**Kick-off: standard-size digital servo with metal gears**

Builders of small robots and large models strip plastic gears in standard servos. They want a metal-gear servo that drops into the frames they already have. We plan 50,000 a year.

**Performance at 6 V**
- 0.49 N m rated: 2.5 kg hung 20 mm from the axis. 1.52 N m stalled.
- 300°/s unloaded.
- 280° of controlled travel, with the angle known at switch-on. It must also be able to turn endlessly.
- A blocked 20 mm horn pulls 76 N sideways on the shaft at stall. Nothing may break.
- Play at the output: 2.5° at most, heavy load reversals included.
- Supply 4 to 8.4 V, at most 15 W at 6 V. It must protect itself when left stalled.

**It must fit**
- Panel opening 41 x 20.6 mm; four 4.4 mm holes at 49.5 x 10 mm, open to the ends.
- Output axis on the long centreline, 10 mm from the middle of the hole pattern, towards the lead.
- 25-tooth horn spline, 5.9 mm, with an M3 horn screw.
- Three-way servo plug, 2.54 mm pitch, reaching a receiver 250 mm away.
- Overall height, shaft included: 52 mm at most. Mass with lead: 75 g at most.

**Use:** indoors and dry, handled by hobbyists.

**Cost:** 16 dollars ex works, tested.

**Who makes it:** we are a mid-sized maker of small drives. We mill, turn, cut gears, stamp and mould plastics, and assemble by hand with fixtures. Our moulds hold the position of a feature to about 0.1 mm. Regular suppliers offer die casting, sintering, metal injection moulding, heat treatment, extrusion, plating, circuit boards and catalogue parts.

Please come back with a layout, the gear calculations and a verdict on each target.

The designer's answer:

## What the horn asks of the motor

A brushed iron-core motor, 16 mm across and 20 long, gives 12,200 rpm and stalls at 10 mN m at 6 V. For 300°/s (50 rpm) it needs about 240:1. Four greased spur meshes should pass about 69%, so the output can reach 10 mN m x 240.5 x 0.69 = 1.66 N m. The board limits the current so that it stalls at 1.52.

The horn's 76 N acts in the middle of the spline, outside both bearings, while the last mesh pushes between them. That combination sizes the output bearings.

## Fitting 240:1 beside the shaft

| Choice | Taken | Alternative, and why it loses |
|---|---|---|
| Layout | Motor upright beside the output, gears above it | Motor under the output with three planetary stages: motor 21 + stages 12 + sensor 5 + bearings 5 + spline 3.5 + walls 3 = about 50 mm of the 52 allowed, and nine planets with their carriers to make and fit by hand |
| Gear axes | Three compound gears on two pins | One axis per gear in a line: 9 + 9 + 9 + 11.4 = 38.4 mm between motor and output, in a case 40 long |
| Case | Glass-filled nylon | Aluminium: twice the density adds about 14 g, giving 79 g against 75; it also needs more machining |
| Angle sensor | Endless potentiometer, 300° track | Magnet and sensor chip: no wear, but dearer, and 280° doesn't need it |
| Output bearings | Two ball bearings | Plain bores in nylon: their wear goes straight into play |

The train folds back on itself. Gears 1 and 3 share the centre pin, 11.4 mm from the output. Gear 2 turns on the end pin, 9 mm further and directly over the motor. Gear 2 is a hollow hat, so the roof of the nylon hood over the motor pinion, and the boss that holds the end pin, fit inside it.

| Mesh | Teeth | Module | Face, mm |
|---|---|---|---|
| Motor to gear 1 | 10:50 | 0.3 | 0.8 |
| Gear 1 to gear 2 | 12:48 | 0.3 | 1.2 |
| Gear 2 to gear 3 | 11:49 | 0.3, at 25° | 2.8 |
| Gear 3 to output | 10:27 | 0.6 | 4.0 |

## Where brass stops being enough

**Last mesh.** 1.52 N m on a working radius of 8.32 mm is 183 N. Over 4 mm of face at module 0.6 that is 76 MPa; a tooth-form factor of about 2 makes it 155. The root notch raises it to about 270 MPa. Brass yields near 310, so it holds a single stall, narrowly.

**Third mesh.** Gear 3 carries 1.52 / 2.7 / 0.91 = 0.62 N m. On 7.35 mm that is 84 N, and on 2.8 mm of module 0.3 it gives 200 MPa, or about 360 in the notch. Brass would yield. This pair alone becomes steel: a case-hardened pinion and a wheel cut from bar already tempered to 30 HRC. Steel throughout would cost more and gain nothing in the lightly loaded first meshes.

## Holding the output shaft

The bearings are MR106, 6 x 10 x 2.5, with centres 9.6 mm apart. The tooth force along its line of action is 200 N.

- Lower bearing: 149 N from the teeth + 40 N from the horn = 189 N.
- Upper bearing: 51 + 116 = 167 N.

The static rating is about 218 N. The lower bearing sits inside the output gear on a hollow nylon post, which saves height and lets the sensor shaft rise through its middle. At the post's foot, 189 N x 3.25 mm bends a tube of 7.2 outside and 4 inside by about 20 MPa.

## Moulded seats that would jam the gears

A mesh jams when its centres close by backlash / (2 tan of the working angle). For the last mesh that is 0.06 / 0.88 = 0.07 mm. Our moulds hold 0.1. More backlash would spoil the play, and with the centres open by as much the module 0.3 meshes keep barely one pair of teeth in contact.

So the seats for bearings, bushes and pins are moulded with 0.15 mm of stock a side, then milled in one set-up per part to a 0.03 zone. Each pin is pressed in at its foot; its top slides into a brass bush in the cover with 0.07 mm of play, which takes up the mismatch between the two parts.

## Three mouldings, and the metal inside

The deck must be open above for gears and below for motor, sensor and board. Hence a middle case with two covers, all pulled straight. Four 2 x 32 screws clamp the stack and form their threads in the top cover, which saves inserts.

| Pieces | Material | Process |
|---|---|---|
| Top cover, middle case | PA6-GF30 | Moulded; seats milled |
| Bottom cover | PA6-GF30 | Moulded |
| Output gear | Brass | Turned, tapped, hobbed; notch milled, spline broached |
| First and second wheels, motor pinion | Brass | Turned, hobbed |
| First and third pinions | Phosphor bronze | Turned, hobbed, reamed once the wheel is on |
| Second pinion | 16MnCr5 | Turned, hobbed, case-hardened |
| Third wheel | 42CrMo4 | Turned and hobbed from tempered bar |
| Three bushes | Brass | Turned, knurled |
| Sensor coupling | Acetal | Moulded |
| Grommet | TPE | Moulded |
| Control board | FR4 | Etched and assembled in a panel |
| Label | PET film | Die cut |

At 50,000 a year the moulds pay for themselves, and bar work needs little tooling. Drafts are 0.5 to 1° on most walls. Bought in: motor, potentiometer, bearings, dowel pins, screws and plug.

## Board, heat and wires

The board, 19.6 x 17.2 x 1, lies flat beside the motor, clamped between ribs of the case and posts of the bottom cover. Four switches drive the motor either way and brake it. A tongue carries a thermistor through the partition, to 1 mm from the motor's can; the firmware, once written, is to shut the drive off above 80 °C and cut it back after 8 s near stall. At the limit the motor takes 2.4 x 1.52 / 1.66 = 2.2 A, within the plug's 3 A.

The 300 mm lead leaves through a soft grommet that the closing case squeezes onto the wires. The sensor wires have a fold of slack, so the board can come out while still soldered.

## Building it

1. With the middle case mouth up, screw in the potentiometer and glue in the motor.
2. Stand it upright. Slide gear 1 under the hood into mesh, then press in both pins.
3. Add gear 2, the output gear and gear 3; grease; lower the top cover.
4. Turn it over, thread the grommet on the lead, solder the wires, lay in the board, close the bottom cover and drive the screws.
5. Calibrate, trim the current limit, test and label.

For service, four screws free both covers. The motor is glued and isn't meant to be replaced.

## Verdict on each target

| Target | Verdict |
|---|---|
| 0.49 N m rated | To be tested for heat: 0.71 A puts 1.3 W into the winding circuit |
| 1.52 N m stalled | To be tested: 1.66 available cold if the train passes its 69%; a winding some 25 K warmer falls short, so a warm stall needs a stronger motor |
| 300°/s | To be tested: 12,200 / 240.5 = 50.7 rpm, 304°/s, which leaves only 0.14 mN m at the motor for the drag of the train; beyond that it needs a faster winding or a lower ratio |
| 280° and endless turning | Mechanics met: 300° track, no stop; the sensor turns with the output, so it gives the angle at switch-on, except in the track's 60° gap; control awaits the firmware |
| 76 N on the shaft | To be tested: by calculation it holds a single stall, with 189 N on the worse bearing, of 218, and 270 MPa in the output wheel's root notch, of 310 |
| Play 2.5° | To be tested: estimated 1.4°, plus 0.5° as pins spring under heavy load |
| 4 to 8.4 V, self-protection | To be tested at both ends; the controller's firmware is still to be written |
| 15 W at 6 V | Met: 2.2 A, 13 W; 14.4 W if stalled at the full 2.4 A |
| Panel opening | Body met, 40.3 x 20.3; passing the soft lead nose through, with the servo tilted, to be tested |
| Holes, axis, spline, M3, plug | Met; axis at 10.05 |
| Lead reach 250 mm | Met: about 270 outside the case |
| Height 52 mm | Met: 45.6 |
| Mass 75 g | Met: 65 |
| 50,000 a year | Processes suit it; capacity to be confirmed |
| Indoors, dry | Met; the seams aren't sealed. Hobbyists' handling, with drops and blows on the horn, to be tested |
| 16 dollars | Not costed: quotes and our machining, assembly and test times must be added up before release. Served by moulded cases milled only at seats and lips, steel in one mesh only, and the potentiometer |

**Weak spots still open.** The output wheel's brass roots are the weakest in the train: at stall they see about twice the fatigue strength of brass, near 140 MPa. The buyer must say how many stalls they have to survive; a steel output gear is the remedy, and for many stalls the bronze third pinion and brass second wheel, which also pass their fatigue strength, must become steel too. The last mesh's unhardened flanks will bed in and wear, so play will grow; 0.6° is left for it, about 0.09 mm of wear, and a life test must show how long that lasts. The lower bearing has only 15% in hand at stall; if tests dent it, it needs a higher rating.

design.py (build123d, millimetres) builds the pieces and their assembly, and ends with product, the parts list, where each made piece names the folder of its shop programs. Its other words: bodies: what moves as one, the first standing still; joins: how the copies of a body hold; joints: a tree, each at 0 in the pose drawn; couples: gears, screws, belts and cables; cables: drawn only; order: each copy with the way it comes from, and how far; show: about six seconds of the product at work; yearly: how many are made in a year; spec: the ratings, loads, sizes and flows of such a product; drives: what moves each axis; tools: tool points with their payload; tolerances: datums, sizes and fits that matter, by piece. Part 1 of 2:

FILE: design.py
"""Standard-size digital servo: four spur meshes in brass, bronze and steel, in a three-piece nylon case."""
import math
from collections import namedtuple

from build123d import *


YEARLY = 50000
UP = (Align.CENTER, Align.CENTER, Align.MIN)
DOWN = (Align.CENTER, Align.CENTER, Align.MAX)

# Case. Heights that end in _Z count from the seam under the top cover.
CASE_L, CASE_W, CASE_H = 40.1, 20.1, 38.9  # the height runs from the base to the crown over the gears
BOTTOM_H, MIDDLE_H = 6.9, 20.8
CORNER_R, EDGE_R = 1.1, 0.15
DRAFT, FINE_DRAFT, SHUT_OFF_DRAFT = 1, 0.5, 3
SCREW_PITCH = (35.4, 15.5)
SCREW_D, SCREW_HEAD_D, SCREW_HEAD_H = 2, 3.5, 1.5
SCREW_L, SCREW_HOLE, SCREW_PILOT, COLUMN_R = 32, 2.2, 1.7, 2  # 2.3 diameters of full thread in the top cover
RECESS_DEPTH, RECESS_REACH = 0.8, 2.25  # the corner recesses take half of each screw head
LOWER_SEAM = SCREW_HEAD_H - RECESS_DEPTH + BOTTOM_H
SEAM = LOWER_SEAM + MIDDLE_H
PILOT_END_Z = SCREW_HEAD_H + SCREW_L + 0.8 - SEAM

# Gears. Shift and thinning are the pinion's; the wheel's follow from the centres and the backlash. The last two meshes set the output's play
Mesh = namedtuple("Mesh", "centres module pressure_angle pinion wheel shift backlash thinning")
Gear = namedtuple("Gear", "module pressure_angle teeth shift thinning tip_d")
OUTPUT_CENTRES, PIN_CENTRES = 11.4, 9
SEAT_POSITION, SEAT_STOCK = 0.03, 0.15  # the seats of bearings and pins are moulded with stock, and finished in one set-up to hold this zone
TIP_CLEARANCE = 0.09  # at the least
MESH_1 = Mesh(PIN_CENTRES, 0.3, 20, 10, 50, 0.35, 0.07, 0.03)
MESH_2 = Mesh(PIN_CENTRES, 0.3, 20, 12, 48, 0.35, 0.06, 0.04)
MESH_3 = Mesh(PIN_CENTRES, 0.3, 25, 11, 49, 0.2, 0.08, 0.02)
MESH_4 = Mesh(OUTPUT_CENTRES, 0.6, 20, 10, 27, 0.5, 0.06, 0.04)
OUTPUT_X = -CASE_L / 2 + 10
CENTRE_X = OUTPUT_X + OUTPUT_CENTRES
MOTOR_X = CENTRE_X + PIN_CENTRES

# Top cover, outside
CROWN_Z = CASE_H - BOTTOM_H - MIDDLE_H
SHOULDER_Z, STEP_H, STEP_IN = 8.7, 0.35, 0.4
CROWN_W, CROWN_R, CROWN_END = 17.9, 9.8, 14.3
PAD_START, PAD_H, BUMP_R = 1.65, 0.4, 2.1
BULGE_R, BULGE_Z = 6.4, 11
BOSS_D, BOSS_H, CAP_D, CAP_H, SHAFT_HOLE = 13.2, 1, 11, 0.5, 6.3
TAB_SPAN, TAB_T, TAB_TIP_W, TAB_R, TAB_BLEND = 54.4, 2.7, 19, 1, 0.3
MOUNT_PITCH, MOUNT_D, MOUNT_SLOT = (49.5, 10), 4.4, 2.8  # the standard servo mounting pattern
RIB_W, RIB_ROOT_H, RIB_TIP_H = 1.5, 2.2, 0.9
LABEL_X, LABEL_L, LABEL_W, LABEL_R, LABEL_T, LABEL_GAP = 8.05, 10.5, 15.8, 0.5, 0.15, 0.1

# Walls and seats
TOP_WALL, MIDDLE_WALL, BOTTOM_WALL, RIB_T = 1.1, 1.4, 1.3, 1
LIP_T, LIP_H, LAP_T, LIP_PLAY = 0.8, 0.8, 0.55, 0.05
LIP_L, LIP_W = (size - 2 * (TOP_WALL + LIP_PLAY) for size in (CASE_L, CASE_W))  # the register for the top cover, finished with the seats
COLUMN_BLEND = 0.5  # the lip under the top cover stops this far short of each screw column
DECK_Z, DECK_T, CRADLE_T, CRADLE_ANGLE, FOOT_COLUMN_R = -2.5, 1.6, 0.9, 45, 2.5
UNDER_DECK_Z = DECK_Z - DECK_T
LEAD_IN, INSIDE_R, CLEAR = 0.3, 0.35, 0.25  # what must not touch stays clear of two mouldings' scatter
METAL_PRESS, BEARING_PRESS, PLASTIC_PRESS, PILOT_PLAY, END_PLAY = 0.01, 0.02, 0.03, 0.02, 0.02
BUSH_PLAY = 0.07  # the cover's bushes pass over the pins wherever the seats of both parts lie in their zones
RUNNING_PLAY = 0.02  # each bronze pinion's bore is reamed to size once its wheel is pressed on
HARD_RUNNING_PLAY = 0.03  # the steel pinion's is reamed before hardening, with room for the quench and its wheel's press

# Bearings (MR106), pins (ISO 8734) and knurled bushes. Each pin is pressed in at its foot, and slides into the cover's bush
BEARING_BORE, BEARING_D, BEARING_W, BEARING_SPLIT = 6, 10, 2.5, 7.6
CENTRE_PIN_D, CENTRE_PIN_L, END_PIN_D, END_PIN_L = 2, 14, 1.5, 10
END_PIN_PRESS = 0.015  # 1% of the pin, which the nylon boss bears without cracking
BUSH_D, BUSH_L, BUSH_BOSS_D, BUSH_PROUD = 3.6, 1.7, 5.6, 0.15

# The gear stack, from the deck upward. Gears that overlap stay CLEAR apart at the worst ends of their float
STACK_FLOAT, OUTPUT_FLOAT = 0.3, 0.2  # end play on each pin, and of the output
THRUST_GAP = STACK_FLOAT / 3  # under, between and over the two gears on the centre pin
WHEEL_GAP = CLEAR + 2 * THRUST_GAP + STACK_FLOAT / 2
WHEEL_1_T, WHEEL_2_T, WHEEL_3_T, OUTPUT_WHEEL_T = 0.8, 1.2, 2.8, 4
STUB_1_D, STUB_2_D, STUB_3_D = 3, 2.6, 5  # knurled ends of the pinions, pressed into the wheels
STUB_3_PRESS = 0.02  # the bronze knurl flattens in the steel wheel, so the fit drives
STUB_3_L = WHEEL_3_T + 0.15  # its end is the thrust face, and keeps the wheel off the cover
HAT_D, HAT_BORE, HAT_ROOF = 9.6, 7.2, 2
TOOTH_CHAMFER, EDGE_BREAK = 0.15, 0.1
TEETH_FIRST, STUB_FIRST = (EDGE_BREAK, LEAD_IN), (LEAD_IN, EDGE_BREAK)  # a bore has its lead-in at the end that meets the pin
MOTOR_PINION_L, MOTOR_PINION_PRESS = 1.8, 0.02  # as H7/s6: the motor's shaft is plain, so the fit alone drives
PINION_1_L = WHEEL_2_T + 2 * WHEEL_GAP - THRUST_GAP
PINION_3_L = OUTPUT_WHEEL_T + OUTPUT_FLOAT + CLEAR + 2 * THRUST_GAP
PINION_2_L = WHEEL_GAP + STUB_3_L + THRUST_GAP - STACK_FLOAT / 2
HAT_H = WHEEL_2_T + PINION_3_L
THRUST_Z = DECK_Z + 0.4
GEAR_1_Z = THRUST_Z + THRUST_GAP
GEAR_2_Z = GEAR_1_Z + WHEEL_1_T + WHEEL_GAP
GEAR_3_Z = GEAR_2_Z + WHEEL_2_T + WHEEL_GAP
WHEEL_3_Z = GEAR_3_Z + PINION_3_L
UPPER_BUSH_Z = WHEEL_3_Z + STUB_3_L + THRUST_GAP
PIN_TOP_Z = THRUST_Z - BUSH_L + CENTRE_PIN_L
UPPER_BEARING_Z = UPPER_BUSH_Z + 0.2
HOOD_D, HOOD_Z, HOOD_T, HOOD_OPEN, HOOD_BOSS_D = 6.6, -0.5, 1.3, 1.15, 3.6
HOOD_BOSS_Z = GEAR_2_Z + HAT_H - HAT_ROOF - STACK_FLOAT / 2
GUSSET_T, GUSSET_H = 0.8, 1.8
POST_D = 7.2

# Output gear; its own heights count from the rim of its skirt
SPLINE_TEETH, SPLINE_D, SPLINE_ROOT_D, SPLINE_L, SPLINE_CHAMFER = 25, 5.9, 5.4, 3.5, 0.45  # 25T servo horn spline
SPLINE_LAND = 0.12  # of the pitch, on each crest and in each root
NECK_D, NECK_L, SHAFT_TOP_Z = 5.2, 0.7, 17.2
HORN_THREAD, HORN_PITCH, HORN_COUNTERSINK = 3, 0.5, 4.1
HORN_THREAD_L, HORN_DRILL, HORN_DRILL_L = 5.5, 2.5, 7.5
SKIRT_D, SKIRT_H, HUB_D, WHEEL_CHAMFER = 12.4, 1.7, 7, 0.3
POCKET_D, POCKET_DEPTH, COUPLING_T = 8.2, 4.6, 1.8
COUPLING_PRESS, GATE_FLAT = 0.09, 0.6  # the flat leaves room for the gate's stub
KEY_D, KEY_X = 2.4, -3.5  # a round key on the coupling's rim lies in a notch of the pocket's wall
JAW_L, JAW_T, JAW_GRIP, JAW_WINDOW = 5.2, 0.8, 0.08, (4.6, 1)  # its jaws spring onto the potentiometer's flats
OUTPUT_Z = GEAR_3_Z - SKIRT_H
HUB_TOP = UPPER_BEARING_Z - OUTPUT_FLOAT - OUTPUT_Z
SHAFT_TOP = SHAFT_TOP_Z - OUTPUT_Z
JOURNAL_D = BEARING_BORE - 0.01

# Motor and potentiometer
MOTOR_D, MOTOR_L, MOTOR_CAP, MOTOR_PLAY = 16, 20, 1.5, 0.06
MOTOR_NOSE_D, MOTOR_NOSE_H, MOTOR_TAIL_H, MOTOR_SHAFT_D, MOTOR_SHAFT_L = 4.5, 1.2, 0.8, 1.5, 3.7
MOTOR_VENT_R, MOTOR_VENT_D, MOTOR_VENT_DEPTH, PEG_D = MOTOR_D / 3, 1.6, 1, 1.5  # a peg in one vent keys the can against turning
MOTOR_TAG_Y, MOTOR_TAG_L = 5.5, 1.5
NOSE_SEAT_H, NOSE_SEAT_BAND = MOTOR_NOSE_H - LEAD_IN, 0.04  # the tapered seat meets the nose at its chamfer, and centres it; the band is either way
MOTOR_Z = UNDER_DECK_Z - 0.4
MOTOR_RPM, MOTOR_STALL, MOTOR_OHMS = 12200, 10, 2.5  # at 6 V; N mm; with bridge and lead
POT_L, POT_W, POT_H, POT_BUSH_D, POT_BUSH_L = 11, 9.8, 5, 4, 5
POT_SHAFT_D, POT_FLATS, POT_EAR_T, POT_EAR_W, POT_EAR_PITCH = 3, 2, 1, 3.2, 13.6
POT_LUG_X, POT_LUG_L, POT_LUG_PITCH = -4.6, 2, 2
POT_SCREW_D, POT_SCREW_L, POT_SCREW_HEAD, POT_PILOT, POT_BOSS_D = 1.7, 5, (3, 1), 1.45, 3.6
POT_Z = UNDER_DECK_Z - CLEAR  # it seats on its ears alone
POT_EAR_Z = POT_Z - POT_H + POT_EAR_T
POT_SHAFT_L = OUTPUT_Z + POCKET_DEPTH - CLEAR - POT_Z

# Board; its wire holes count from its middle
BOARD_X, BOARD_Z, BOARD_L, BOARD_W, BOARD_T, BOARD_NOTCH = -8.7, -17.3, 19.6, 17.2, 1, 3
BOARD_RIBS_X, BOARD_LEDGE_Y, BOARD_CRUSH = (-13.4, -1.5), 7.4, 0.04  # the ridges of the bottom cover's posts give, and clamp it
TONGUE_L, TONGUE_W, WINDOW_W, WINDOW_H = 1, 4.4, 5.4, 6  # the tongue carries the thermistor through the partition, up to the motor's can
PLUG_PITCH = 2.54  # three-way servo socket for 0.64 square pins
LEAD_HOLES = [(-3.8, k * PLUG_PITCH) for k in (-1, 0, 1)]
SENSOR_HOLES = [(-8.2, k * POT_LUG_PITCH) for k in (-1, 0, 1)]
MOTOR_HOLES = [(2.4, 0), (4.4, 0)]
LEAD_HOLE_D, SENSOR_HOLE_D, MOTOR_HOLE_D = 1, 0.7, 0.9

# Bottom cover, grommet and lead
BEVEL_H, BEVEL_ANGLE, BEVEL_R = 2.3, 22, 0.9
GROMMET_FLANGE, GROMMET_FLANGE_T, GROMMET_NOSE_L = (7.8, 4), 1.1, 4.4
GROMMET_ROOT, GROMMET_TIP = (7.2, 3.5), (6.6, 3)
GROMMET_NECK, GROMMET_NOTCH = (6.6, 3.4), (6.4, 3)  # closing the case squeezes the neck's walls by 22% onto the lead
GROMMET_GROOVE, GROMMET_R, NOTCH_LEAD = MIDDLE_WALL + 0.1, 0.6, 0.4
WIRE_D, WIRE_PITCH = 1.6, 1.62
PLUG_L, PLUG_W, PLUG_T, PLUG_STEP = 14, 7.9, 2.6, 0.2
FOOT_L, FOOT_W = (size + MIDDLE_H * math.tan(math.radians(FINE_DRAFT)) for size in (CASE_L, CASE_W))
LEAD_HEIGHT = LOWER_SEAM - GROMMET_NOTCH[1] / 2


def lean(height, angle=FINE_DRAFT):
    """What a drafted wall gains or loses over a height."""
    return height * math.tan(math.radians(angle))


def polar(radius, angle):
    return radius * math.cos(angle), radius * math.sin(angle)


def involute(angle):
    return math.tan(angle) - angle


def gears_of(mesh):
    """Pinion and wheel. Where the centres are spread or the teeth are fine, the tips are turned down to keep their clearance."""
    angle, teeth = math.radians(mesh.pressure_angle), mesh.pinion + mesh.wheel
    working = math.acos(mesh.module * teeth / 2 * math.cos(angle) / mesh.centres)
    shifts = teeth * (involute(working) - involute(angle)) / (2 * math.tan(angle))
    trim = shifts - (mesh.centres / mesh.module - teeth / 2) + max(TIP_CLEARANCE / mesh.module - 0.25, 0)
    return [Gear(mesh.module, mesh.pressure_angle, count, round(shift, 3), round(thinning, 3), round(mesh.module * (count + 2 + 2 * (shift - trim)), 2))
            for count, shift, thinning in ((mesh.pinion, mesh.shift, mesh.thinning), (mesh.wheel, shifts - mesh.shift, mesh.backlash - mesh.thinning))]


def pinion_of(mesh):
    return gears_of(mesh)[0]


def wheel_of(mesh):
    return gears_of(mesh)[1]


def ratio(mesh):
    return mesh.wheel / mesh.pinion


def gear_outline(gear, z=0):
    """Involute spur teeth, the first one on +x. The hob's root fillets are left out"""
    angle = math.radians(gear.pressure_angle)
    pitch, tip = gear.module * gear.teeth / 2, gear.tip_d / 2
    base, root = pitch * math.cos(angle), pitch - (1.25 - gear.shift) * gear.module
    thickness = gear.module * (math.pi / 2 + 2 * gear.shift * math.tan(angle)) - gear.thinning

    def half(radius):
        return thickness / (2 * pitch) + involute(angle) - involute(math.acos(min(base / radius, 1)))

    foot = max(base, root)
    flank = [foot + (tip - foot) * share for share in (0, 0.05, 0.15, 0.4, 0.7, 1)]
    step = 2 * math.pi / gear.teeth
    with BuildLine() as tooth:
        for side in (-1, 1):
            Spline([polar(r, side * half(r)) for r in flank])
            if root < base:
                Line(polar(root, side * half(base)), polar(base, side * half(base)))
        ThreePointArc([polar(tip, side * half(tip)) for side in (-1, 0, 1)])
        ThreePointArc([polar(root, a) for a in (half(foot), step / 2, step - half(foot))])
    with BuildSketch(Plane.XY.offset(z)) as outline:
        make_face([edge.rotate(Axis.Z, math.degrees(k * step)) for k in range(gear.teeth) for edge in tooth.edges()])
    return outline.sketch


def turned(points):
    """The half section of a turned piece, from (diameter, height) corners."""
    with BuildSketch(Plane.XZ) as section:
        Polygon([(d / 2, z) for d, z in points], align=None)
    return section.sketch


def tapered(d, z, height, angle=FINE_DRAFT):
    """The half section of a drafted pin or boss that stands on z; a negative height hangs from it."""
    return turned([(0, z), (d, z), (d - 2 * lean(abs(height), angle), z + height), (0, z + height)])


def seat(d, z, depth, lead=LEAD_IN, stock=0):
    """The half section of a straight seat with a lead-in at its mouth on z; a negative depth goes down. With stock, it is the seat as moulded."""
    d, lead = d - 2 * stock, lead + 2 * stock
    return turned([(0, z), (d + lead, z), (d, z + math.copysign(lead, depth)), (d, z + depth), (0, z + depth)])


def round_body(section):
    with BuildPart() as body:
        revolve(section, Axis.Z)
    return body.part


def drafted(outline, height, angle=FINE_DRAFT):
    """A level outline, extruded so that it narrows as it goes; a negative height goes down."""
    way = (0, 0, math.copysign(1, height))
    with BuildPart() as prism:
        extrude(outline, abs(height), dir=way)
        draft(prism.faces().filter_by(lambda f: abs(f.normal_at().Z) < 0.5), Plane(outline.center(), z_dir=way), angle)
    return prism.part


def edges_at(shape, z):
    return shape.edges().filter_by(lambda e: all(abs((e @ t).Z - z) < 1e-3 for t in (0, 0.5, 1)))


def circles_at(shape, z, d):
    return edges_at(shape, z).filter_by(GeomType.CIRCLE).filter_by(lambda e: abs(2 * e.radius - d) < 1e-3)


def hollow(outline, height):
    """A drafted pocket, from its mouth upward, that meets its floor with a radius."""
    with BuildPart() as pocket:
        add(drafted(outline, height))
        fillet(pocket.faces().sort_by(Axis.Z)[-1].edges(), INSIDE_R)
    return pocket.part


def screw_corners(radius, z=0):
    """The four corners of the case, each rounded about its screw."""
    with BuildSketch(Plane.XY.offset(z)) as corners:
        with GridLocations(SCREW_PITCH[0] + radius, SCREW_PITCH[1] + radius, 2, 2):
            RectangleRounded(3 * radius, 3 * radius, radius)
    return corners.sketch


def room_outline(length, width, z, column=COLUMN_R, corner=0.25):
    """The inside of a case part, with a screw column in each corner."""
    with BuildSketch(Plane.XY.offset(z)) as room:
        Rectangle(length, width)
        add(screw_corners(column), mode=Mode.SUBTRACT)
        fillet(room.vertices().filter_by(lambda v: abs(v.X) > length / 2 - 0.01 or abs(v.Y) > width / 2 - 0.01), corner)
    return room.sketch


def top_cover_skin():
    pad_z = CROWN_Z + PAD_H
    with BuildPart() as tabs:
        with BuildSketch() as plan:
            root_x, root_y = CASE_L / 2 - CORNER_R, CASE_W / 2 - 0.1
            end = [(root_x, -root_y), (TAB_SPAN / 2, -TAB_TIP_W / 2), (TAB_SPAN / 2, TAB_TIP_W / 2), (root_x, root_y)]
            Polygon(end + [(-x, -y) for x, y in end], align=None)
            fillet(plan.vertices().filter_by(lambda v: abs(v.X) > CASE_L / 2), TAB_R)
        extrude(amount=TAB_T + RIB_ROOT_H, taper=DRAFT)
        with BuildSketch(Plane.XY.offset(TAB_T)):  # all but the ribs is cut down to the tabs' face
            with GridLocations(0, CASE_W + RIB_W, 1, 2):
                Rectangle(2 * TAB_SPAN, CASE_W)
        extrude(amount=2 * RIB_ROOT_H, mode=Mode.SUBTRACT)
        with BuildSketch(Plane.XZ):
            Polygon((CASE_L / 2 - CORNER_R, TAB_T + RIB_ROOT_H), (TAB_SPAN / 2, TAB_T + RIB_TIP_H), (TAB_SPAN / 2, SHOULDER_Z), align=None)
            mirror(about=Plane.YZ)
        extrude(amount=RIB_W, both=True, mode=Mode.SUBTRACT)
        with BuildSketch():
            with GridLocations(*MOUNT_PITCH, 2, 2):
                Circle(MOUNT_D / 2)
            with GridLocations(TAB_SPAN, MOUNT_PITCH[1], 2, 2):
                Rectangle(MOUNT_D, MOUNT_SLOT)
        extrude(amount=TAB_T, mode=Mode.SUBTRACT)
        fillet(edges_at(tabs.part, TAB_T).filter_by(lambda e: abs(e.center().Y) > RIB_W and abs(e.center().X) > root_x), EDGE_R)
        fillet(tabs.edges().filter_by(lambda e: abs(e.center().X) > CASE_L / 2 and e.center().Z > TAB_T + RIB_TIP_H - EDGE_R), EDGE_R)
    with BuildPart() as box:
        with BuildSketch():
            RectangleRounded(CASE_L, CASE_W, CORNER_R)
        extrude(amount=SHOULDER_Z, taper=DRAFT)
        fillet(edges_at(box.part, SHOULDER_Z), EDGE_R)
        with BuildSketch(Plane.XY.offset(SHOULDER_Z)):
            inset = lean(SHOULDER_Z, DRAFT) + STEP_IN
            RectangleRounded(CASE_L - 2 * inset, CASE_W - 2 * inset, CORNER_R - inset)
        extrude(amount=STEP_H, taper=DRAFT)
        fillet(edges_at(box.part, SHOULDER_Z + STEP_H), EDGE_R)
    foot = SHOULDER_Z - STEP_H
    with BuildSketch(Plane.XY.offset(foot)) as keyhole:
        with Locations((OUTPUT_X, 0)):
            Circle(CROWN_R)
            Rectangle(CROWN_END - OUTPUT_X, CROWN_W, align=(Align.MIN, Align.CENTER))
        fillet(keyhole.vertices().group_by(Axis.X)[-1], TAB_BLEND)
    with BuildPart() as crown:
        add(drafted(keyhole.sketch, pad_z - foot, DRAFT))
        with BuildSketch(Plane.XY.offset(CROWN_Z)):  # the label pad and the bump over the centre pin stay proud
            with Locations((PAD_START, 0)):
                Rectangle(CASE_L, CASE_L, align=(Align.MAX, Align.CENTER))
            with Locations((CENTRE_X, 0)):
                Circle(BUMP_R, mode=Mode.SUBTRACT)
        extrude(amount=2 * PAD_H, mode=Mode.SUBTRACT)
        fillet(edges_at(crown.part, pad_z), EDGE_R)
        rim = edges_at(crown.part, CROWN_Z).filter_by(lambda e: e.center().X < CENTRE_X - 2 * BUMP_R and e.length > BUMP_R)
        fillet(rim, EDGE_R)
    with BuildPart() as bulge:
        revolve(tapered(2 * BULGE_R, foot, BULGE_Z - foot, DRAFT), Axis.Z)
        fillet(edges_at(bulge.part, BULGE_Z), EDGE_R)
    with BuildPart() as boss:
        revolve(tapered(BOSS_D, CROWN_Z, BOSS_H, DRAFT), Axis.Z)
        fillet(edges_at(boss.part, CROWN_Z + BOSS_H), EDGE_R)
        revolve(tapered(CAP_D, CROWN_Z + BOSS_H, CAP_H, DRAFT), Axis.Z)
        fillet(edges_at(boss.part, CROWN_Z + BOSS_H + CAP_H), EDGE_R)
    with BuildPart() as skin:
        add([box.part, tabs.part, crown.part])
        with Locations((MOTOR_X, 0)):
            add(bulge.part)
        with Locations((OUTPUT_X, 0)):
            add(boss.part)
        roots = edges_at(skin.part, TAB_T).filter_by(Axis.Y).filter_by(lambda e: abs(e.center().X) < CASE_L / 2)
        fillet(roots, TAB_BLEND)
        roots = edges_at(skin.part, SHOULDER_Z + STEP_H).filter_by(lambda e: abs(e.center().Y) < CROWN_W / 2)
        fillet(roots.filter_by_position(Axis.X, 0, MOTOR_X + BULGE_R), EDGE_R)
        fillet(circles_at(skin.part, CROWN_Z, BOSS_D) + circles_at(skin.part, CROWN_Z + BOSS_H, CAP_D), EDGE_R)
        with BuildSketch(Plane.XY.offset(pad_z - LABEL_T)):
            with Locations((LABEL_X, 0)):
                RectangleRounded(LABEL_L + 2 * LABEL_GAP, LABEL_W + 2 * LABEL_GAP, LABEL_R + LABEL_GAP)
        extrude(amount=PAD_H, mode=Mode.SUBTRACT)
    return skin.part


def rib(thickness, width, height):
    """A drafted rib that hangs from its root at the origin."""
    with BuildSketch() as root:
        Rectangle(thickness, width)
    return drafted(root.sketch, -height)


def top_cover_room(stock=0):
    inside_l, inside_w = CASE_L - 2 * TOP_WALL, CASE_W - 2 * TOP_WALL
    ceiling = SHOULDER_Z + STEP_H - TOP_WALL
    with BuildSketch(Plane.XY.offset(ceiling - INSIDE_R)) as plan:
        with Locations((OUTPUT_X, 0)):
            Circle(CROWN_R - TOP_WALL)
            Rectangle(CROWN_END - TOP_WALL - OUTPUT_X, CROWN_W - 2 * TOP_WALL, align=(Align.MIN, Align.CENTER))
        with Locations((MOTOR_X, 0)):
            Circle(BULGE_R - TOP_WALL)
    with BuildPart() as vault:  # the hollow of the crown, round the bosses for bearing and bushes
        add(drafted(plan.sketch, BULGE_Z - TOP_WALL - ceiling + INSIDE_R))
        with Locations((OUTPUT_X, 0, UPPER_BEARING_Z)):
            Cylinder(BEARING_D / 2 + TOP_WALL, BEARING_W, align=UP, mode=Mode.SUBTRACT)
        with Locations((CENTRE_X, 0, UPPER_BUSH_Z + BUSH_PROUD), (MOTOR_X, 0, UPPER_BUSH_Z + BUSH_PROUD)):
            Cylinder(BUSH_BOSS_D / 2, BUSH_L, align=UP, mode=Mode.SUBTRACT)
    with BuildPart() as room:
        add(hollow(room_outline(inside_l, inside_w, 0, corner=COLUMN_BLEND), ceiling))
        add(vault.part)
        with Locations((OUTPUT_X, 0)):
            add(round_body(seat(BEARING_D - BEARING_PRESS, UPPER_BEARING_Z, BEARING_W, stock=stock)))
            with Locations((0, 0, UPPER_BEARING_Z + BEARING_W)):
                Cylinder(POCKET_D / 2, 0.2, align=UP)  # clears the inner ring
                Cylinder(SHAFT_HOLE / 2, CROWN_Z + BOSS_H + CAP_H - UPPER_BEARING_Z - BEARING_W, align=UP)
        with Locations((CENTRE_X, 0), (MOTOR_X, 0)):
            add(round_body(seat(BUSH_D - PLASTIC_PRESS, UPPER_BUSH_Z + BUSH_PROUD, BUSH_L - BUSH_PROUD, stock=stock)))
        with GridLocations(*SCREW_PITCH, 2, 2):
            add(round_body(seat(SCREW_PILOT, 0, PILOT_END_Z, 0.5)))
    return room.part


def make_top_cover():
    with BuildPart() as cover:
        add(top_cover_skin())
        add(top_cover_room(), mode=Mode.SUBTRACT)
    return cover.part


def middle_case_skin(stock=0):
    with BuildPart() as post:  # carries the lower bearing; its flat lets gear 1 slip into mesh
        revolve(tapered(POST_D, DECK_Z, OUTPUT_Z - DECK_Z), Axis.Z)
        with Locations((0, 0, OUTPUT_Z)):
            Cylinder(JOURNAL_D / 2 + stock, BEARING_W, align=UP)
        chamfer(edges_at(post.part, OUTPUT_Z + BEARING_W), LEAD_IN + stock)
        with Locations((BEARING_BORE / 2 + LIP_PLAY, 0, 0)):
            Box(POST_D, POST_D, POST_D, align=(Align.MIN, Align.CENTER, Align.CENTER), mode=Mode.SUBTRACT)
    with BuildPart() as hood:  # covers the motor pinion, is open toward gear 1, and carries the end pin
        revolve(tapered(HOOD_D, DECK_Z, HOOD_Z + HOOD_T - DECK_Z), Axis.Z)
        with BuildSketch(Plane.XY.offset(DECK_Z)):
            with Locations((-HOOD_OPEN, 0)):
                Rectangle(HOOD_D, HOOD_D, align=(Align.MAX, Align.CENTER))
            Circle(HOOD_BOSS_D / 2, mode=Mode.SUBTRACT)
        extrude(amount=HOOD_D, mode=Mode.SUBTRACT)
        with Locations((0, 0, HOOD_BOSS_Z)):
            Cylinder(HOOD_BOSS_D / 2, HOOD_BOSS_Z - HOOD_Z - HOOD_T, align=DOWN)
        with BuildSketch(Plane.XZ) as gusset:
            roof_z, boss_r = HOOD_Z + HOOD_T, HOOD_BOSS_D / 2 - LEAD_IN
            Polygon((boss_r, roof_z), (HOOD_D / 2 - EDGE_R, roof_z), (boss_r, roof_z + GUSSET_H), align=None)
        for angle in (-90, 0, 90):
            extrude(gusset.sketch.rotate(Axis.Z, angle), GUSSET_T / 2, both=True)
        revolve(seat(END_PIN_D - END_PIN_PRESS, HOOD_BOSS_Z, PIN_TOP_Z - END_PIN_L - HOOD_BOSS_Z, stock=stock), Axis.Z, mode=Mode.SUBTRACT)
    with BuildPart() as skin:
        with BuildSketch(Plane.XY.offset(-MIDDLE_H)):
            RectangleRounded(FOOT_L, FOOT_W, CORNER_R)
        extrude(amount=MIDDLE_H, taper=FINE_DRAFT)
        with BuildSketch():
            RectangleRounded(LIP_L + 2 * stock, LIP_W + 2 * stock, 2 * LEAD_IN)
        extrude(amount=LIP_H)
        chamfer(edges_at(skin.part, LIP_H), LEAD_IN + stock)
        extrude(screw_corners(COLUMN_R + COLUMN_BLEND), LIP_H, mode=Mode.SUBTRACT)  # four straight lips are left
        extrude(room_outline(LIP_L - 2 * LIP_T, LIP_W - 2 * LIP_T, DECK_Z), LIP_H - DECK_Z, mode=Mode.SUBTRACT)
        with Locations((OUTPUT_X, 0)):
            add(post.part)
        with Locations((MOTOR_X, 0)):
            add(hood.part)
        with Locations((CENTRE_X, 0)):
            add(round_body(tapered(BUSH_BOSS_D, DECK_Z, THRUST_Z - BUSH_PROUD - DECK_Z)))
            add(round_body(seat(BUSH_D - PLASTIC_PRESS, THRUST_Z - BUSH_PROUD, BUSH_PROUD - BUSH_L, stock=stock)), mode=Mode.SUBTRACT)
        with GridLocations(*SCREW_PITCH, 2, 2):  # the screw holes are cored from both ends
            add(round_body(tapered(SCREW_HOLE + lean(MIDDLE_H), 0, -MIDDLE_H / 2)), mode=Mode.SUBTRACT)
    return skin.part


def motor_peg():
    tip_z = MOTOR_Z - MOTOR_VENT_DEPTH + EDGE_R
    with BuildPart() as peg:
        revolve(tapered(PEG_D, UNDER_DECK_Z, tip_z - UNDER_DECK_Z), Axis.Z)
        chamfer(edges_at(peg.part, tip_z), LEAD_IN)
    return peg.part


def middle_case_room(stock=0):
    mouth = LIP_H - MIDDLE_H
    inside_l, inside_w = FOOT_L - 2 * MIDDLE_WALL, FOOT_W - 2 * MIDDLE_WALL
    cradle_r = MOTOR_D / 2 + MOTOR_PLAY + lean(MOTOR_Z - mouth)
    leg_x = MOTOR_X - cradle_r * math.cos(math.radians(CRADLE_ANGLE))
    with BuildSketch() as cradle:  # a curved partition and three ribs hold the motor's can
        with Locations((MOTOR_X, 0)):
            Circle(cradle_r + CRADLE_T)
        with Locations((leg_x, 0)):
            Rectangle(CASE_L, CASE_L, align=(Align.MIN, Align.CENTER), mode=Mode.SUBTRACT)
            Rectangle(CRADLE_T, CASE_W, align=(Align.MAX, Align.CENTER))
        with Locations((MOTOR_X, 0)):
            Rectangle(RIB_T, CASE_W)
            Rectangle(CASE_W / 2, RIB_T, align=(Align.MIN, Align.CENTER))
            Circle(cradle_r, mode=Mode.SUBTRACT)
    with BuildSketch(Plane.XY.offset(mouth)) as bays:
        add(room_outline(inside_l, inside_w, 0, corner=0.6))
        add(cradle.sketch, mode=Mode.SUBTRACT)
    with BuildPart() as room:
        add([hollow(bay, UNDER_DECK_Z - mouth) for bay in bays.sketch.faces()])
        with BuildSketch(Plane.XY.offset(mouth)) as window:
            with Locations((MOTOR_X - cradle_r, 0)):
                Rectangle(3 * CRADLE_T, WINDOW_W)
        add(drafted(window.sketch, WINDOW_H))
        with Locations([(x, side * (BOARD_LEDGE_Y + 1), UNDER_DECK_Z) for x in BOARD_RIBS_X for side in (-1, 1)]):
            add(rib(RIB_T + 0.1, 2.2, UNDER_DECK_Z - BOARD_Z - BOARD_T), mode=Mode.SUBTRACT)
        with Locations([(OUTPUT_X, side * POT_EAR_PITCH / 2) for side in (-1, 1)]):
            add(round_body(tapered(POT_BOSS_D, UNDER_DECK_Z, POT_EAR_Z - UNDER_DECK_Z)), mode=Mode.SUBTRACT)
        with Locations([(OUTPUT_X, side * (POT_EAR_PITCH + POT_BOSS_D) / 2, UNDER_DECK_Z) for side in (-1, 1)]):
            add(rib(POT_BOSS_D - RIB_T, 2, UNDER_DECK_Z - POT_EAR_Z), mode=Mode.SUBTRACT)  # ties each boss to the wall
        with Locations([(OUTPUT_X, side * POT_EAR_PITCH / 2) for side in (-1, 1)]):
            add(round_body(seat(POT_PILOT, POT_EAR_Z, POT_SCREW_L - POT_EAR_T + 0.7)))
        with Locations((CENTRE_X, 0)):
            add(round_body(tapered(BUSH_BOSS_D, UNDER_DECK_Z, MOTOR_Z - UNDER_DECK_Z)), mode=Mode.SUBTRACT)
        with Locations((MOTOR_X, 0)):
            add(round_body(tapered(HOOD_D, UNDER_DECK_Z, MOTOR_Z - UNDER_DECK_Z)), mode=Mode.SUBTRACT)
            add(round_body(tapered(MOTOR_NOSE_D + 2 * lean(NOSE_SEAT_H, SHUT_OFF_DRAFT), MOTOR_Z, HOOD_Z - MOTOR_Z, SHUT_OFF_DRAFT)))
        with Locations((MOTOR_X + MOTOR_VENT_R, 0)):
            add(motor_peg(), mode=Mode.SUBTRACT)
        with Locations((OUTPUT_X, 0)):  # centres the potentiometer by its bush
            add(round_body(seat(POT_BUSH_D + PILOT_PLAY, UNDER_DECK_Z, OUTPUT_Z + BEARING_W - UNDER_DECK_Z, stock=stock)))
        with BuildSketch(Plane.XY.offset(-MIDDLE_H)):  # the rebate for the bottom cover's lip
            RectangleRounded(inside_l + 2 * (LAP_T + LIP_PLAY), inside_w + 2 * (LAP_T + LIP_PLAY), 0.4)
        extrude(amount=LIP_H, taper=DRAFT)
        with GridLocations(*SCREW_PITCH, 2, 2):
            add(round_body(tapered(SCREW_HOLE + lean(MIDDLE_H), mouth, -MIDDLE_H / 2 - mouth)))
    return room.part


def make_middle_case():
    with BuildPart() as case:
        add(middle_case_skin())
        add(middle_case_room(), mode=Mode.SUBTRACT)
    return case.part


def bottom_cover_skin():
    """The bottom cover is drawn on its seam with its base upward."""
    side_h = BOTTOM_H - BEVEL_H
    with BuildPart() as skin:
        with BuildSketch():
            RectangleRounded(FOOT_L, FOOT_W, CORNER_R)
        extrude(amount=side_h, taper=DRAFT)
        add(drafted(skin.faces().sort_by(Axis.Z)[-1], BEVEL_H, BEVEL_ANGLE))
        fillet(edges_at(skin.part, side_h), BEVEL_R)
        fillet(edges_at(skin.part, BOTTOM_H), EDGE_R)
        with BuildSketch():
            RectangleRounded(FOOT_L - 2 * (MIDDLE_WALL - LAP_T), FOOT_W - 2 * (MIDDLE_WALL - LAP_T), 2 * LEAD_IN)
        extrude(amount=-LIP_H)
        chamfer(edges_at(skin.part, -LIP_H), EDGE_R)
        with BuildSketch(Plane.XY.offset(BOTTOM_H)):
            with GridLocations(SCREW_PITCH[0] + RECESS_REACH, SCREW_PITCH[1] + RECESS_REACH, 2, 2):
                RectangleRounded(3 * RECESS_REACH, 3 * RECESS_REACH, SCREW_HEAD_D / 2)
        extrude(amount=-RECESS_DEPTH, mode=Mode.SUBTRACT)
    return skin.part


def bottom_cover_room():
    floor, side_h = BOTTOM_H - BOTTOM_WALL, BOTTOM_H - BEVEL_H
    with BuildPart() as room:
        add(drafted(room_outline(FOOT_L - 2 * MIDDLE_WALL, FOOT_W - 2 * MIDDLE_WALL, -LIP_H, FOOT_COLUMN_R, 0.6), side_h + LIP_H, DRAFT))
        add(drafted(room.faces().sort_by(Axis.Z)[-1], floor - side_h, BEVEL_ANGLE))
        fillet(edges_at(room.part, floor), INSIDE_R / 2)
        with BuildSketch(Plane.YZ.offset(-FOOT_L / 2)):  # the notch for the grommet, flared at its mouth
            half, depth = GROMMET_NOTCH[0] / 2, GROMMET_NOTCH[1]
            side = [(half + NOTCH_LEAD, -LIP_H), (half + NOTCH_LEAD, 0), (half, 2 * NOTCH_LEAD), (half, depth)]
            Polygon(side + [(-y, z) for y, z in reversed(side)], align=None)
        extrude(amount=MIDDLE_WALL + 0.5, both=True)
        with GridLocations(*SCREW_PITCH, 2, 2):
            add(round_body(tapered(SCREW_HOLE + 2 * lean(BOTTOM_H), -LIP_H, BOTTOM_H)))
    return room.part


def bottom_cover_ribs():
    floor = BOTTOM_H - BOTTOM_WALL
    with BuildPart() as ribs:
        ridge_z = -MIDDLE_H - BOARD_Z - BOARD_CRUSH
        for width, height in ((2, floor + LIP_H), (1.4, floor - ridge_z)):  # four posts press the board against the case's ribs
            with Locations([(x, side * (BOARD_LEDGE_Y - 0.1 + width / 2), floor) for x in BOARD_RIBS_X for side in (-1, 1)]):
                add(rib(RIB_T, width, height))
        chamfer(edges_at(ribs.part, ridge_z).filter_by(Axis.Y), LEAD_IN)
        with Locations((MOTOR_X, 0, floor)):  # a ring under the motor's tail
            height = floor + MIDDLE_H + MOTOR_Z - MOTOR_L - MOTOR_TAIL_H - CLEAR
            Cylinder(MOTOR_NOSE_D / 2 + 0.25, height, align=DOWN)
            Cylinder(MOTOR_NOSE_D / 2 + 0.25 - RIB_T, height, align=DOWN, mode=Mode.SUBTRACT)
    return ribs.part


def make_bottom_cover():
    with BuildPart() as cover:
        add(bottom_cover_skin())
        add(bottom_cover_room(), mode=Mode.SUBTRACT)
        add(bottom_cover_ribs())
    return cover.part


def make_label():
    with BuildPart() as label:
        with BuildSketch():
            RectangleRounded(LABEL_L, LABEL_W, LABEL_R)
        extrude(amount=LABEL_T)
    return label.part


def grommet_bore(start, length):
    with BuildPart() as bore:
        with BuildSketch(Plane.YZ.offset(start)):
            SlotOverall(2 * WIRE_PITCH + WIRE_D, WIRE_D)
        extrude(amount=length)
    return bore.part


def grommet_body():
    """Along x, from the outer face of the case wall; the nose points to -x."""
    with BuildPart() as body:
        with BuildSketch(Plane.YZ.offset(-GROMMET_FLANGE_T - GROMMET_NOSE_L)):
            RectangleRounded(*GROMMET_TIP, GROMMET_R)
        with BuildSketch(Plane.YZ.offset(-GROMMET_FLANGE_T)):
            RectangleRounded(*GROMMET_ROOT, GROMMET_R)
        loft()
        for start in (-GROMMET_FLANGE_T, GROMMET_GROOVE):
            with BuildSketch(Plane.YZ.offset(start)):
                RectangleRounded(*GROMMET_FLANGE, GROMMET_R)
            extrude(amount=GROMMET_FLANGE_T)
        with BuildSketch(Plane.YZ):
            RectangleRounded(*GROMMET_NECK, GROMMET_R / 2)
        extrude(amount=GROMMET_GROOVE)
        fillet(body.faces().sort_by(Axis.X)[0].edges(), EDGE_R)
        flange = body.faces().filter_by_position(Axis.X, -GROMMET_FLANGE_T - 0.01, -GROMMET_FLANGE_T + 0.01)[0]
        fillet(flange.outer_wire().edges(), EDGE_R)
    return body.part


def make_grommet():
    with BuildPart() as grommet:
        add(grommet_body())
        add(grommet_bore(-CASE_W / 2, CASE_W), mode=Mode.SUBTRACT)
    return grommet.part


def cut_teeth(outline, tip, z, width):
    """What the hob or cutter takes from a blank: all that lies outside the teeth."""
    with BuildPart() as gaps:
        with Locations((0, 0, z)):
            Cylinder(tip / 2 + 1, width, align=UP)
        extrude(outline, width, dir=(0, 0, 1), mode=Mode.SUBTRACT)
    return gaps.part


def spur_gear(blank, gear, z, width):
    with BuildPart() as piece:
        revolve(turned(blank), Axis.Z)
        add(cut_teeth(gear_outline(gear, z), gear.tip_d, z, width), mode=Mode.SUBTRACT)
    return piece.part


def bore_corners(d, length, upper=LEAD_IN, lower=0):
    """A through bore with its chamfers, from top to bottom."""
    foot = [(d, lower), (d + 2 * lower, 0)] if lower else [(d, 0)]
    return [(d + 2 * upper, length), (d, length - upper)] + foot


def rim(d, length, lower, upper):
    """A cylinder with its chamfers, from bottom to top."""
    foot = [(d - 2 * lower, 0), (d, lower)] if lower else [(d, 0)]
    return foot + [(d, length - upper), (d - 2 * upper, length)]


def motor_pinion_outside():
    return rim(pinion_of(MESH_1).tip_d, MOTOR_PINION_L, 0, TOOTH_CHAMFER)


def wheel_1_outside():
    return rim(wheel_of(MESH_1).tip_d, WHEEL_1_T, 0, EDGE_BREAK)


def wheel_3_outside():
    return rim(wheel_of(MESH_3).tip_d, WHEEL_3_T, 0, LEAD_IN)


def pinion_outside(mesh, length, stub_d, stub_l):
    """The free end of the teeth is chamfered, to slide into mesh."""
    top = length + stub_l
    stub = [(stub_d, length), (stub_d, top - EDGE_BREAK), (stub_d - 2 * EDGE_BREAK, top)]
    return rim(pinion_of(mesh).tip_d, length, LEAD_IN, TOOTH_CHAMFER) + stub


def hat_outside():
    crown = [(HAT_D, WHEEL_2_T), (HAT_D, HAT_H - LEAD_IN), (HAT_D - 2 * LEAD_IN, HAT_H)]
    return rim(wheel_of(MESH_2).tip_d, WHEEL_2_T, LEAD_IN, EDGE_BREAK) + crown


def hat_inside():
    """The hollow of gear 2, from its mouth inward."""
    return [(HAT_BORE + 2 * LEAD_IN, 0), (HAT_BORE, LEAD_IN), (HAT_BORE, HAT_H - HAT_ROOF)]


def make_motor_pinion():
    """It is pressed on until the shaft's end meets the flat anvil."""
    blank = motor_pinion_outside() + bore_corners(MOTOR_SHAFT_D - MOTOR_PINION_PRESS, MOTOR_PINION_L)
    return spur_gear(blank, pinion_of(MESH_1), 0, MOTOR_PINION_L)


def make_wheel_1():
    blank = wheel_1_outside() + bore_corners(STUB_1_D - METAL_PRESS, WHEEL_1_T, TOOTH_CHAMFER)
    return spur_gear(blank, wheel_of(MESH_1), 0, WHEEL_1_T)


def make_wheel_2():
    bore = STUB_2_D - METAL_PRESS
    blank = hat_outside() + bore_corners(bore, HAT_H)[:2] + [(bore, HAT_H - HAT_ROOF)] + hat_inside()[::-1]
    return spur_gear(blank, wheel_of(MESH_2), 0, WHEEL_2_T)


def make_wheel_3():
    blank = wheel_3_outside() + bore_corners(STUB_3_D - STUB_3_PRESS, WHEEL_3_T)
    return spur_gear(blank, wheel_of(MESH_3), 0, WHEEL_3_T)


def pinion(mesh, length, stub_d, stub_l, pin_d, chamfers, play=RUNNING_PLAY):
    """A pinion with its teeth below and its knurled stub above; it runs on the pin."""
    blank = pinion_outside(mesh, length, stub_d, stub_l) + bore_corners(pin_d + play, length + stub_l, *chamfers)
    return spur_gear(blank, pinion_of(mesh), 0, length)


def make_pinion_1():
    return pinion(MESH_2, PINION_1_L, STUB_1_D, WHEEL_1_T, CENTRE_PIN_D, TEETH_FIRST)


def make_pinion_2():
    return pinion(MESH_3, PINION_2_L, STUB_2_D, HAT_ROOF, END_PIN_D, STUB_FIRST, HARD_RUNNING_PLAY)


def make_pinion_3():
    return pinion(MESH_4, PINION_3_L, STUB_3_D, STUB_3_L, CENTRE_PIN_D, TEETH_FIRST)

def output_skirt():
    """The outside of the output gear from the skirt's rim to the top of the wheel's rim."""
    tip, top = wheel_of(MESH_4).tip_d, SKIRT_H + OUTPUT_WHEEL_T
    return [(SKIRT_D - 2 * EDGE_R, 0), (SKIRT_D, EDGE_R), (SKIRT_D, SKIRT_H), (tip - 2 * WHEEL_CHAMFER, SKIRT_H),
            (tip, SKIRT_H + WHEEL_CHAMFER), (tip, top - WHEEL_CHAMFER)]


def output_shaft():
    """The outside of the output gear from the wheel's upper face to the spline's end."""
    top, neck = SKIRT_H + OUTPUT_WHEEL_T, SHAFT_TOP - SPLINE_L - NECK_L
    return [(wheel_of(MESH_4).tip_d - 2 * WHEEL_CHAMFER, top), (HUB_D, top), (HUB_D, HUB_TOP), (JOURNAL_D, HUB_TOP),
            (JOURNAL_D, neck - EDGE_BREAK), (JOURNAL_D - 2 * EDGE_BREAK, neck), (NECK_D, neck), (NECK_D, neck + NECK_L),
            (SPLINE_D, neck + NECK_L), (SPLINE_D, SHAFT_TOP - SPLINE_CHAMFER), (SPLINE_D - 2 * SPLINE_CHAMFER, SHAFT_TOP)]


def output_recess():
    """The seats of the lower bearing and of the coupling, from the mouth inward."""
    seat_d = BEARING_D - 0.01
    return [(seat_d + 2 * LEAD_IN, 0), (seat_d, LEAD_IN), (seat_d, BEARING_W), (POCKET_D + 2 * LEAD_IN, BEARING_W),
            (POCKET_D, BEARING_W + LEAD_IN), (POCKET_D, POCKET_DEPTH)]


def spline_flute(k):
    """The corners of the V flute behind tooth k, drawn on past the crests. The first tooth lies on +x."""
    depth, run = (SPLINE_D - SPLINE_ROOT_D) / 2, 0.5 - SPLINE_LAND
    mouth_r, mouth = SPLINE_D / 2 + depth / 10, SPLINE_LAND / 2 + 1.1 * run
    corners = ((mouth_r, -mouth), (SPLINE_ROOT_D / 2, -SPLINE_LAND / 2), (SPLINE_ROOT_D / 2, SPLINE_LAND / 2), (mouth_r, mouth))
    return [polar(r, (k + 0.5 + share) * 2 * math.pi / SPLINE_TEETH) for r, share in corners]


def make_output_gear():
    sink, drilled = (HORN_COUNTERSINK - HORN_THREAD) / 2, SHAFT_TOP - HORN_DRILL_L
    horn_hole = [(HORN_COUNTERSINK, SHAFT_TOP), (HORN_THREAD, SHAFT_TOP - sink), (HORN_THREAD, SHAFT_TOP - HORN_THREAD_L),
                 (HORN_DRILL, SHAFT_TOP - HORN_THREAD_L), (HORN_DRILL, drilled), (0, drilled - 0.3 * HORN_DRILL)]
    blank = output_skirt() + output_shaft() + horn_hole + [(0, POCKET_DEPTH)] + output_recess()[::-1]
    with BuildSketch(Plane.XY.offset(SHAFT_TOP - SPLINE_L)) as serration:
        Polygon([corner for k in range(SPLINE_TEETH) for corner in spline_flute(k)], align=None)
    with BuildPart() as gear:
        add(spur_gear(blank, wheel_of(MESH_4), SKIRT_H, OUTPUT_WHEEL_T))
        add(cut_teeth(serration.sketch, SPLINE_D, SHAFT_TOP - SPLINE_L, SPLINE_L), mode=Mode.SUBTRACT)
        with Locations((KEY_X, 0)):
            Cylinder(KEY_D / 2, POCKET_DEPTH, align=UP, mode=Mode.SUBTRACT)
    return gear.part


def make_coupling():
    with BuildPart() as coupling:
        Cylinder((POCKET_D + COUPLING_PRESS) / 2, COUPLING_T, align=UP)
        with Locations((KEY_X, 0)):
            Cylinder((KEY_D + COUPLING_PRESS) / 2, COUPLING_T, align=UP)
        chamfer(edges_at(coupling.part, COUPLING_T), LEAD_IN)
        with Locations((POCKET_D / 2 - GATE_FLAT, 0)):
            Box(POCKET_D, POCKET_D, COUPLING_T, align=(Align.MIN, Align.CENTER, Align.MIN), mode=Mode.SUBTRACT)
        with BuildSketch():
            RectangleRounded(JAW_L, POT_FLATS - JAW_GRIP, LEAD_IN)
        extrude(amount=COUPLING_T, mode=Mode.SUBTRACT)
        chamfer(coupling.faces().sort_by(Axis.Z)[0].inner_wires()[0].edges(), JAW_T / 3)
        with BuildSketch():
            with GridLocations(0, POT_FLATS - JAW_GRIP + 2 * JAW_T + JAW_WINDOW[1], 1, 2):
                SlotOverall(*JAW_WINDOW)
        extrude(amount=COUPLING_T, mode=Mode.SUBTRACT)
    return coupling.part


def bush_outside():
    """Its lower end leads into the moulding; the pin enters at its upper end."""
    return rim(BUSH_D, BUSH_L, LEAD_IN, EDGE_BREAK)


def bush(bore):
    with BuildPart() as ring:
        revolve(turned(bush_outside() + bore_corners(bore, BUSH_L)), Axis.Z)
    return ring.part


def make_deck_bush():
    return bush(CENTRE_PIN_D - METAL_PRESS)


def make_centre_bush():
    return bush(CENTRE_PIN_D + BUSH_PLAY)


def make_end_bush():
    return bush(END_PIN_D + BUSH_PLAY)


# Bought parts. Balls and cages, windings, the sensor's track and the contacts' latches are left out


def bearing_ring(bore, outside, fitted):
    with BuildPart() as ring:
        Cylinder(outside / 2, BEARING_W, align=UP)
        Cylinder(bore / 2, BEARING_W, align=UP, mode=Mode.SUBTRACT)
        chamfer(ring.edges().filter_by(GeomType.CIRCLE).group_by(SortBy.RADIUS)[fitted], EDGE_R)
    return ring.part


def make_inner_ring():
    return bearing_ring(BEARING_BORE, BEARING_SPLIT, 0)


def make_outer_ring():
    return bearing_ring(BEARING_SPLIT + 0.06, BEARING_D, -1)


def dowel(d, length):
    with BuildPart() as pin:
        Cylinder(d / 2, length, align=DOWN)
        chamfer(pin.edges().filter_by(GeomType.CIRCLE), EDGE_R)
    return pin.part


def make_centre_pin():
    return dowel(CENTRE_PIN_D, CENTRE_PIN_L)


def make_end_pin():
    return dowel(END_PIN_D, END_PIN_L)


def pan_screw(d, length, head_d, head_h):
    """A thread-forming pan head screw with a cross recess."""
    with BuildPart() as screw:
        Cylinder(head_d / 2, head_h, align=UP)
        fillet(edges_at(screw.part, head_h), head_h / 2)
        Cylinder(d / 2, length, align=DOWN)
        chamfer(edges_at(screw.part, -length), d / 6)
        with BuildSketch(Plane.XZ) as wing:
            Polygon((-d / 2, head_h), (-d / 8, head_h / 4), (d / 8, head_h / 4), (d / 2, head_h), align=None)
        for angle in (0, 90):
            extrude(wing.sketch.rotate(Axis.Z, angle), d / 8, both=True, mode=Mode.SUBTRACT)
    return screw.part


def make_case_screw():
    return pan_screw(SCREW_D, SCREW_L, SCREW_HEAD_D, SCREW_HEAD_H)


def make_sensor_screw():
    return pan_screw(POT_SCREW_D, POT_SCREW_L, *POT_SCREW_HEAD)


def make_motor_can():
    with BuildPart() as can:
        Cylinder(MOTOR_D / 2, MOTOR_L - MOTOR_CAP, align=DOWN)
        fillet(edges_at(can.part, 0), 0.6)
        Cylinder(MOTOR_D / 2 - 0.4, MOTOR_L, align=DOWN)  # plastic end cap
        Cylinder(MOTOR_NOSE_D / 2, MOTOR_NOSE_H, align=UP)
        chamfer(edges_at(can.part, MOTOR_NOSE_H), LEAD_IN)
        with Locations((0, 0, -MOTOR_L)):
            Cylinder(MOTOR_NOSE_D / 2, MOTOR_TAIL_H, align=DOWN)
            with GridLocations(0, 2 * MOTOR_TAG_Y, 1, 2):
                Box(1.5, 0.3, MOTOR_TAG_L, align=DOWN)  # solder tags
        with PolarLocations(MOTOR_VENT_R, 3):
            Cylinder(MOTOR_VENT_D / 2, MOTOR_VENT_DEPTH, align=DOWN, mode=Mode.SUBTRACT)
        with Locations((0, 0, MOTOR_NOSE_H)):
            Cylinder(MOTOR_SHAFT_D / 2 + 0.02, MOTOR_L + MOTOR_NOSE_H, align=DOWN, mode=Mode.SUBTRACT)
    return can.part


def make_motor_shaft():
    with BuildPart() as shaft:
        with Locations((0, 0, MOTOR_SHAFT_L)):
            add(dowel(MOTOR_SHAFT_D, MOTOR_SHAFT_L + MOTOR_L - END_PLAY))
    return shaft.part


def make_potentiometer_body():
    with BuildPart() as body:
        with BuildSketch():
            RectangleRounded(POT_L, POT_W, 1)
        extrude(amount=-POT_H)
        with BuildSketch(Plane.XY.offset(-POT_H)):
            SlotCenterToCenter(POT_EAR_PITCH, POT_EAR_W, rotation=90)
            with GridLocations(0, POT_EAR_PITCH, 1, 2):
                Circle(POT_SCREW_D / 2 + 0.1, mode=Mode.SUBTRACT)
        extrude(amount=POT_EAR_T)
        Cylinder(POT_BUSH_D / 2, POT_BUSH_L, align=UP)
        chamfer(edges_at(body.part, POT_BUSH_L), LEAD_IN)
        with Locations([(POT_LUG_X, y, -POT_H) for _, y in SENSOR_HOLES]):
            Box(0.3, 0.9, POT_LUG_L, align=DOWN)
        with Locations((0, 0, POT_EAR_T - POT_H)):
            Cylinder(POT_SHAFT_D / 2 + 0.02, POT_H + POT_BUSH_L, align=UP, mode=Mode.SUBTRACT)
    return body.part


def make_potentiometer_shaft():
    with BuildPart() as shaft:
        with Locations((0, 0, POT_SHAFT_L)):
            add(dowel(POT_SHAFT_D, POT_SHAFT_L + POT_H - POT_EAR_T - END_PLAY))
            with GridLocations(0, POT_FLATS + POT_SHAFT_D, 1, 2):
                Box(POT_SHAFT_D, POT_SHAFT_D, COUPLING_T + 0.3, align=DOWN, mode=Mode.SUBTRACT)
    return shaft.part


def make_plug_housing():
    """Along x, from the face where the wires enter."""
    along = (Align.MIN, Align.CENTER, Align.CENTER)
    with BuildPart() as housing:
        Box(PLUG_L, PLUG_W, PLUG_T, align=along)
        chamfer(housing.edges().filter_by(Axis.X).group_by(Axis.Z)[0], 0.5)  # the bevels key the plug
        with Locations((PLUG_L / 2, 0, PLUG_T / 2)):
            Box(PLUG_L, PLUG_W, 2 * PLUG_STEP, align=along, mode=Mode.SUBTRACT)  # the nose is thinner than the grip
        with GridLocations(0, PLUG_PITCH, 1, 3):
            Box(PLUG_L - 1, 1.7, 1.7, align=along, mode=Mode.SUBTRACT)
            Box(PLUG_L, 1, 1, align=along, mode=Mode.SUBTRACT)
            with Locations((PLUG_L / 2, 0, 0)):
                Box(3, 1.4, PLUG_T, align=UP, mode=Mode.SUBTRACT)  # latch windows
    return housing.part


def make_plug_contact():
    along = (Align.MIN, Align.CENTER, Align.CENTER)
    with BuildPart() as contact:
        with Locations((1, 0, 0)):
            Box(PLUG_L - 2, 1.7, 1.7, align=along)
        with Locations((PLUG_L / 2, 0, 0)):
            Box(PLUG_L, 0.64, 0.64, align=along, mode=Mode.SUBTRACT)
    return contact.part


def board_outline():
    with BuildSketch() as outline:
        Rectangle(BOARD_L, BOARD_W)
        with Locations([(-BOARD_L / 2, side * BOARD_W / 2) for side in (-1, 1)]):  # notches for the screw columns
            RectangleRounded(2 * BOARD_NOTCH, 2 * BOARD_NOTCH, COLUMN_R, mode=Mode.SUBTRACT)
        with Locations((BOARD_L / 2, 0)):
            RectangleRounded(2 * TONGUE_L, TONGUE_W, LEAD_IN)
        fillet(outline.vertices().filter_by(lambda v: abs(v.X - BOARD_L / 2) < 0.01 and abs(v.Y) < TONGUE_W), TONGUE_L / 2)
    return outline.sketch


def make_board():
    with BuildPart() as board:
        extrude(board_outline(), BOARD_T)
        for holes, d in ((LEAD_HOLES, LEAD_HOLE_D), (SENSOR_HOLES, SENSOR_HOLE_D), (MOTOR_HOLES, MOTOR_HOLE_D)):
            with Locations(holes):
                Cylinder(d / 2, BOARD_T, align=UP, mode=Mode.SUBTRACT)
    return board.part


# Wiring. The lead of 300 lies in a loose double coil beside the servo, and its plug behind the case
COIL_AT, COIL_LAPS = (-61, -14.8), (14.8, -13, 0, 13, -14.8, 16.6)  # where the half turns cross the coil's middle
PLUG_PLACE = Location((-7, (FOOT_W + PLUG_W) / 2 + 0.5, PLUG_T / 2))
SENSOR_WIRE_D, FOLD_R, FOLD_X = 0.7, 2.1, -4
BOARD_UNDER, BOARD_TOP = SEAM + BOARD_Z, SEAM + BOARD_Z + BOARD_T


def on_case(point, way):
    return ["case", [round(v, 2) for v in point], [round(v, 3) for v in Vector(way).normalized()]]


def lead_wire(k, colour):
    """One wire of the flat lead, k = -1, 0 or 1 from front to back: board, grommet, coil, plug."""
    x, y = LEAD_HOLES[k + 1]
    nose = -FOOT_L / 2 - GROMMET_FLANGE_T - GROMMET_NOSE_L
    flat, on_edge = WIRE_D / 2, WIRE_PITCH + WIRE_D / 2

    def rolled(x, y, z, roll, way):
        across, up = polar(k * WIRE_PITCH, math.radians(roll))
        return on_case((x, y + across, z + up), way)

    way = [on_case((BOARD_X + x, y, BOARD_UNDER), (0, 0, -1)),
           rolled(-FOOT_L / 2 + MIDDLE_WALL + GROMMET_FLANGE_T, 0, LEAD_HEIGHT, 0, (-1, 0, 0)),
           rolled(nose, 0, LEAD_HEIGHT, 0, (-1, 0, 0)),
           rolled(nose - 6, -0.3, LEAD_HEIGHT - 0.7, 38, (-1, -0.03, -0.08)),
           rolled(nose - 18, -0.3, LEAD_HEIGHT - 1.6, 55, (-1, 0, -0.12))]
    for half, (start, end) in enumerate(zip(COIL_LAPS, COIL_LAPS[1:])):
        side = 1 if half % 2 else -1
        way.append(rolled(COIL_AT[0], COIL_AT[1] + start, on_edge, 90, (side, 0, 0)))
        way.append(rolled(COIL_AT[0] + side * abs(end - start) / 2, COIL_AT[1] + (start + end) / 2, on_edge, 90, (0, end - start, 0)))
    way += [rolled(COIL_AT[0], COIL_AT[1] + COIL_LAPS[-1], on_edge, 90, (1, 0, 0)),
            rolled(nose - 20, 5.3, flat, 0, (1, 0.12, 0)),
            rolled(nose - 8, 6.8, flat, 0, (1, 0.15, 0)),
            on_case((PLUG_PLACE * Pos(-9, k * WIRE_PITCH, 0)).position, (1, 0.05, 0)),
            on_case((PLUG_PLACE * Pos(1, k * PLUG_PITCH, 0)).position, (1, 0, 0))]
    return {"d": WIRE_D, "finish": f"{colour} plastic", "through": way}


def motor_wire(side):
    """Soldered to the motor's tag last, where the open case leaves it within reach."""
    x, y = MOTOR_HOLES[side > 0]
    tag_z = SEAM + MOTOR_Z - MOTOR_L - MOTOR_TAG_L + 0.6
    return {"d": 1, "finish": "red plastic", "through": [
        on_case((BOARD_X + x, y, BOARD_UNDER), (0, 0, -1)),
        on_case((MOTOR_X - MOTOR_D / 2, (y + side * MOTOR_TAG_Y) / 2, tag_z), (1, side * 0.5, 0)),
        on_case((MOTOR_X - 0.75, side * MOTOR_TAG_Y, tag_z), (1, 0, 0))]}
